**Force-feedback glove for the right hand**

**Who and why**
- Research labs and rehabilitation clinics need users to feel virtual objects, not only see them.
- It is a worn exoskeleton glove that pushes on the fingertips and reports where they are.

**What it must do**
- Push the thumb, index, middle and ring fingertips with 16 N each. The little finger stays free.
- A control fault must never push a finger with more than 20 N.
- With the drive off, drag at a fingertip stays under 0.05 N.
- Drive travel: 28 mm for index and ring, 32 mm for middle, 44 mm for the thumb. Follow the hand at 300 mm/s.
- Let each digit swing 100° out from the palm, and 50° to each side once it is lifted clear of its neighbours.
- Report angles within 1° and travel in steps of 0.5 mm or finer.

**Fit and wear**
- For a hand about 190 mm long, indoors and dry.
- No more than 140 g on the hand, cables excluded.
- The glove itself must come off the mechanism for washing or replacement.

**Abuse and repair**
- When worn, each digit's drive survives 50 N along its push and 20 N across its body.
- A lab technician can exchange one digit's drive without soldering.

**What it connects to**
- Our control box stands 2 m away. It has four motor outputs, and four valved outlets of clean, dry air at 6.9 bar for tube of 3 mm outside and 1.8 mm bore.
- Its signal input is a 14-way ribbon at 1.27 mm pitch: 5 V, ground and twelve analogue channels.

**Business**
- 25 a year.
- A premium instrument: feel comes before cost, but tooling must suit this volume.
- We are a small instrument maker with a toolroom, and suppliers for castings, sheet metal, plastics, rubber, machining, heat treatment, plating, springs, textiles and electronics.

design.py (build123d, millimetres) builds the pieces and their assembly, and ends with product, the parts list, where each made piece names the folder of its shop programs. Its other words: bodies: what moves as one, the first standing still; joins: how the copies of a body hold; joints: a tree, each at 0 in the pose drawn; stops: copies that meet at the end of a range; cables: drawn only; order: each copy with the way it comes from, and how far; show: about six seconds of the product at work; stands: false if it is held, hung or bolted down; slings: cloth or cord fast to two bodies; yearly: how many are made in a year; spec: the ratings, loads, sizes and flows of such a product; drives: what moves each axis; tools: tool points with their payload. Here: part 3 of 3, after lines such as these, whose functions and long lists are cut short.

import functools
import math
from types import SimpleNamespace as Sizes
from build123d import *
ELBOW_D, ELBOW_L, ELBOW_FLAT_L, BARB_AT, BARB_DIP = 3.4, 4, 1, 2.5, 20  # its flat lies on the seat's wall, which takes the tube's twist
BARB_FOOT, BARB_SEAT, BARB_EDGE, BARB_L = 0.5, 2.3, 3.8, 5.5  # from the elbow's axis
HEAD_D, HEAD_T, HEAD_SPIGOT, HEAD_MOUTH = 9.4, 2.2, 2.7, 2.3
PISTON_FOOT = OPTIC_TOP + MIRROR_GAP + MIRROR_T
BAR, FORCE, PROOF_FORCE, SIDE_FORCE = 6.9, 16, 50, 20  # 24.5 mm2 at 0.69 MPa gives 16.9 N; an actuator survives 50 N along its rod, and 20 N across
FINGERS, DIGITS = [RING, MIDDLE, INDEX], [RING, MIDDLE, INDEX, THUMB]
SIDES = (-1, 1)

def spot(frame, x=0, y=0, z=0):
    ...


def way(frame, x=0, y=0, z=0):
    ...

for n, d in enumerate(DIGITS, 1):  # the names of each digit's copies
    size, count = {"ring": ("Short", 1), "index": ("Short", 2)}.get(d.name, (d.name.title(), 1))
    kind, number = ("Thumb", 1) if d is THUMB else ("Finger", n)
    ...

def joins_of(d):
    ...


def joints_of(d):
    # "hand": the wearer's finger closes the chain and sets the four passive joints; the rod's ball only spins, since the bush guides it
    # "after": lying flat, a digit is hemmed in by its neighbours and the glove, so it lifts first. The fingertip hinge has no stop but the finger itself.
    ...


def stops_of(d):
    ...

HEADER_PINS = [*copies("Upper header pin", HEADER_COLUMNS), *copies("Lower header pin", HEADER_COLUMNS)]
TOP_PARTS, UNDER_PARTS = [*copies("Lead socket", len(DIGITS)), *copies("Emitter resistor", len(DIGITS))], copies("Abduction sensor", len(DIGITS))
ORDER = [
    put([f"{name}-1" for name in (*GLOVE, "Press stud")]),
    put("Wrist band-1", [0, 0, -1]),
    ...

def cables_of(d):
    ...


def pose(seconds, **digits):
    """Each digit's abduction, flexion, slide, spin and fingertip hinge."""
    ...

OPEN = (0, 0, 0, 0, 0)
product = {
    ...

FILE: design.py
    "joins": [
        *[[piece, "Glove hand-1", "sew"] for piece in ("Loop patch-1", "Wrist band-1", *[d.n.stall for d in DIGITS])],  # the wrist's slit and the stud's two halves are drawn shut
        ["Hook patch-1", "Palm pad-1", "glue"], ["Palm pad-1", "Base plate-1", "glue"],
        *[[piece, "Palm board-1", "solder"] for piece in (*HEADER_PINS, *TOP_PARTS, *UNDER_PARTS)],
        *[["Ribbon plug-1", pin, "press"] for pin in HEADER_PINS],  # spring contacts, which unplug
        *[join for d in DIGITS for join in joins_of(d)],
    ],
    "joints": [joint for d in DIGITS for joint in joints_of(d)],
    "stops": [stop for d in DIGITS for stop in stops_of(d)],
    "slings": [[d.n.stall, "palm", f"{d.name} tip"] for d in DIGITS],
    "drives": [{"joint": f"{d.name} slide", "by": [d.n.liner, d.n.piston], "rated": FORCE, "peak": 16.9, "speed": 300} for d in DIGITS],  # air pushes out, the finger pushes back; the speed is an estimate
    "tools": [{"on": d.n.pad, "at": spot(d.band, y=-d.tip.r), "payload_kg": 1.6} for d in DIGITS],
    # Air, 6.9 bar from the control box: one 3 mm tube to each cylinder's elbow. Its valves, pressure sensors and dump valve stay in the box.
    # 5 V, 130 mA from the control box: ribbon ways 1 and 14. Ways 2 to 13 return abduction, flexion and position of each digit.
    # Abduction sensors: under the board. Flexion sensor, emitter and receivers: a five-core lead, potted in each cap, runs in a slack loop to its keyed plug on the board, where a boot grips it.
    # The two receivers share one core and one pull-up, so their currents add. Nine cores are drawn for the lead's branches in the cap
    "cables": [line for d in DIGITS for line in cables_of(d)],
    "order": ORDER,
    "show": [
        pose(0.9, ring=(9, 3, -1, 0, 3), middle=(0, 3, -1, 0, 3), index=(-10, 3, -1, 0, 3), thumb=(-10, 3, -2, 0, 3)),
        pose(1.4, ring=(-3, 24, -24, -8, 48), middle=(0, 26, -25, 4, 48), index=(2, 26, -17, 8, 44), thumb=(6, 22, -23, -10, 40)),
        pose(1.0, ring=OPEN, middle=OPEN, index=OPEN, thumb=OPEN),
        pose(1.4, ring=(3, 4, -2, 0, 6), middle=(2, 10, -7, 0, 18), index=(-12, 33, -15, 14, 48), thumb=(20, 24, -18, -20, 36)),
        pose(1.1, ring=OPEN, middle=OPEN, index=OPEN, thumb=OPEN),
    ],
    "stands": False,
    "spec": {
        "grams": 115,  # the exoskeleton's 80 g, and an estimated 35 g of glove
        "volts": 5, "watts": 0.7,
        "work": [{"drive": f"{d.name} slide", "by": "fluid", "out": f"{d.name} slide", "travel": d.stroke, "newtons": FORCE, "rated": 16.9} for d in DIGITS],
        "loads": [*[{"on": d.n.pad, "newtons": FORCE, "way": way(d.cylinder, z=-1), "at": spot(d.fork)} for d in DIGITS],
                  *[{"on": d.n.fork, "newtons": PROOF_FORCE, "way": way(d.cylinder, z=side), "at": spot(d.fork)} for d in DIGITS for side in SIDES],
                  *[{"on": d.n.head, "newtons": SIDE_FORCE, "way": way(d.cylinder, x=1), "at": spot(d.top, z=HEAD_SPIGOT)} for d in DIGITS],
                  *[{"in": d.n.liner, "bar": BAR} for d in DIGITS]],
        "flows": [{"of": "air", "bar": BAR, "in": spot(d.elbow, BARB_AT, 0, BARB_L - 0.5), "out": spot(d.cylinder, z=PISTON_FOOT + 3), "bore": 0.9} for d in DIGITS],
    },
}
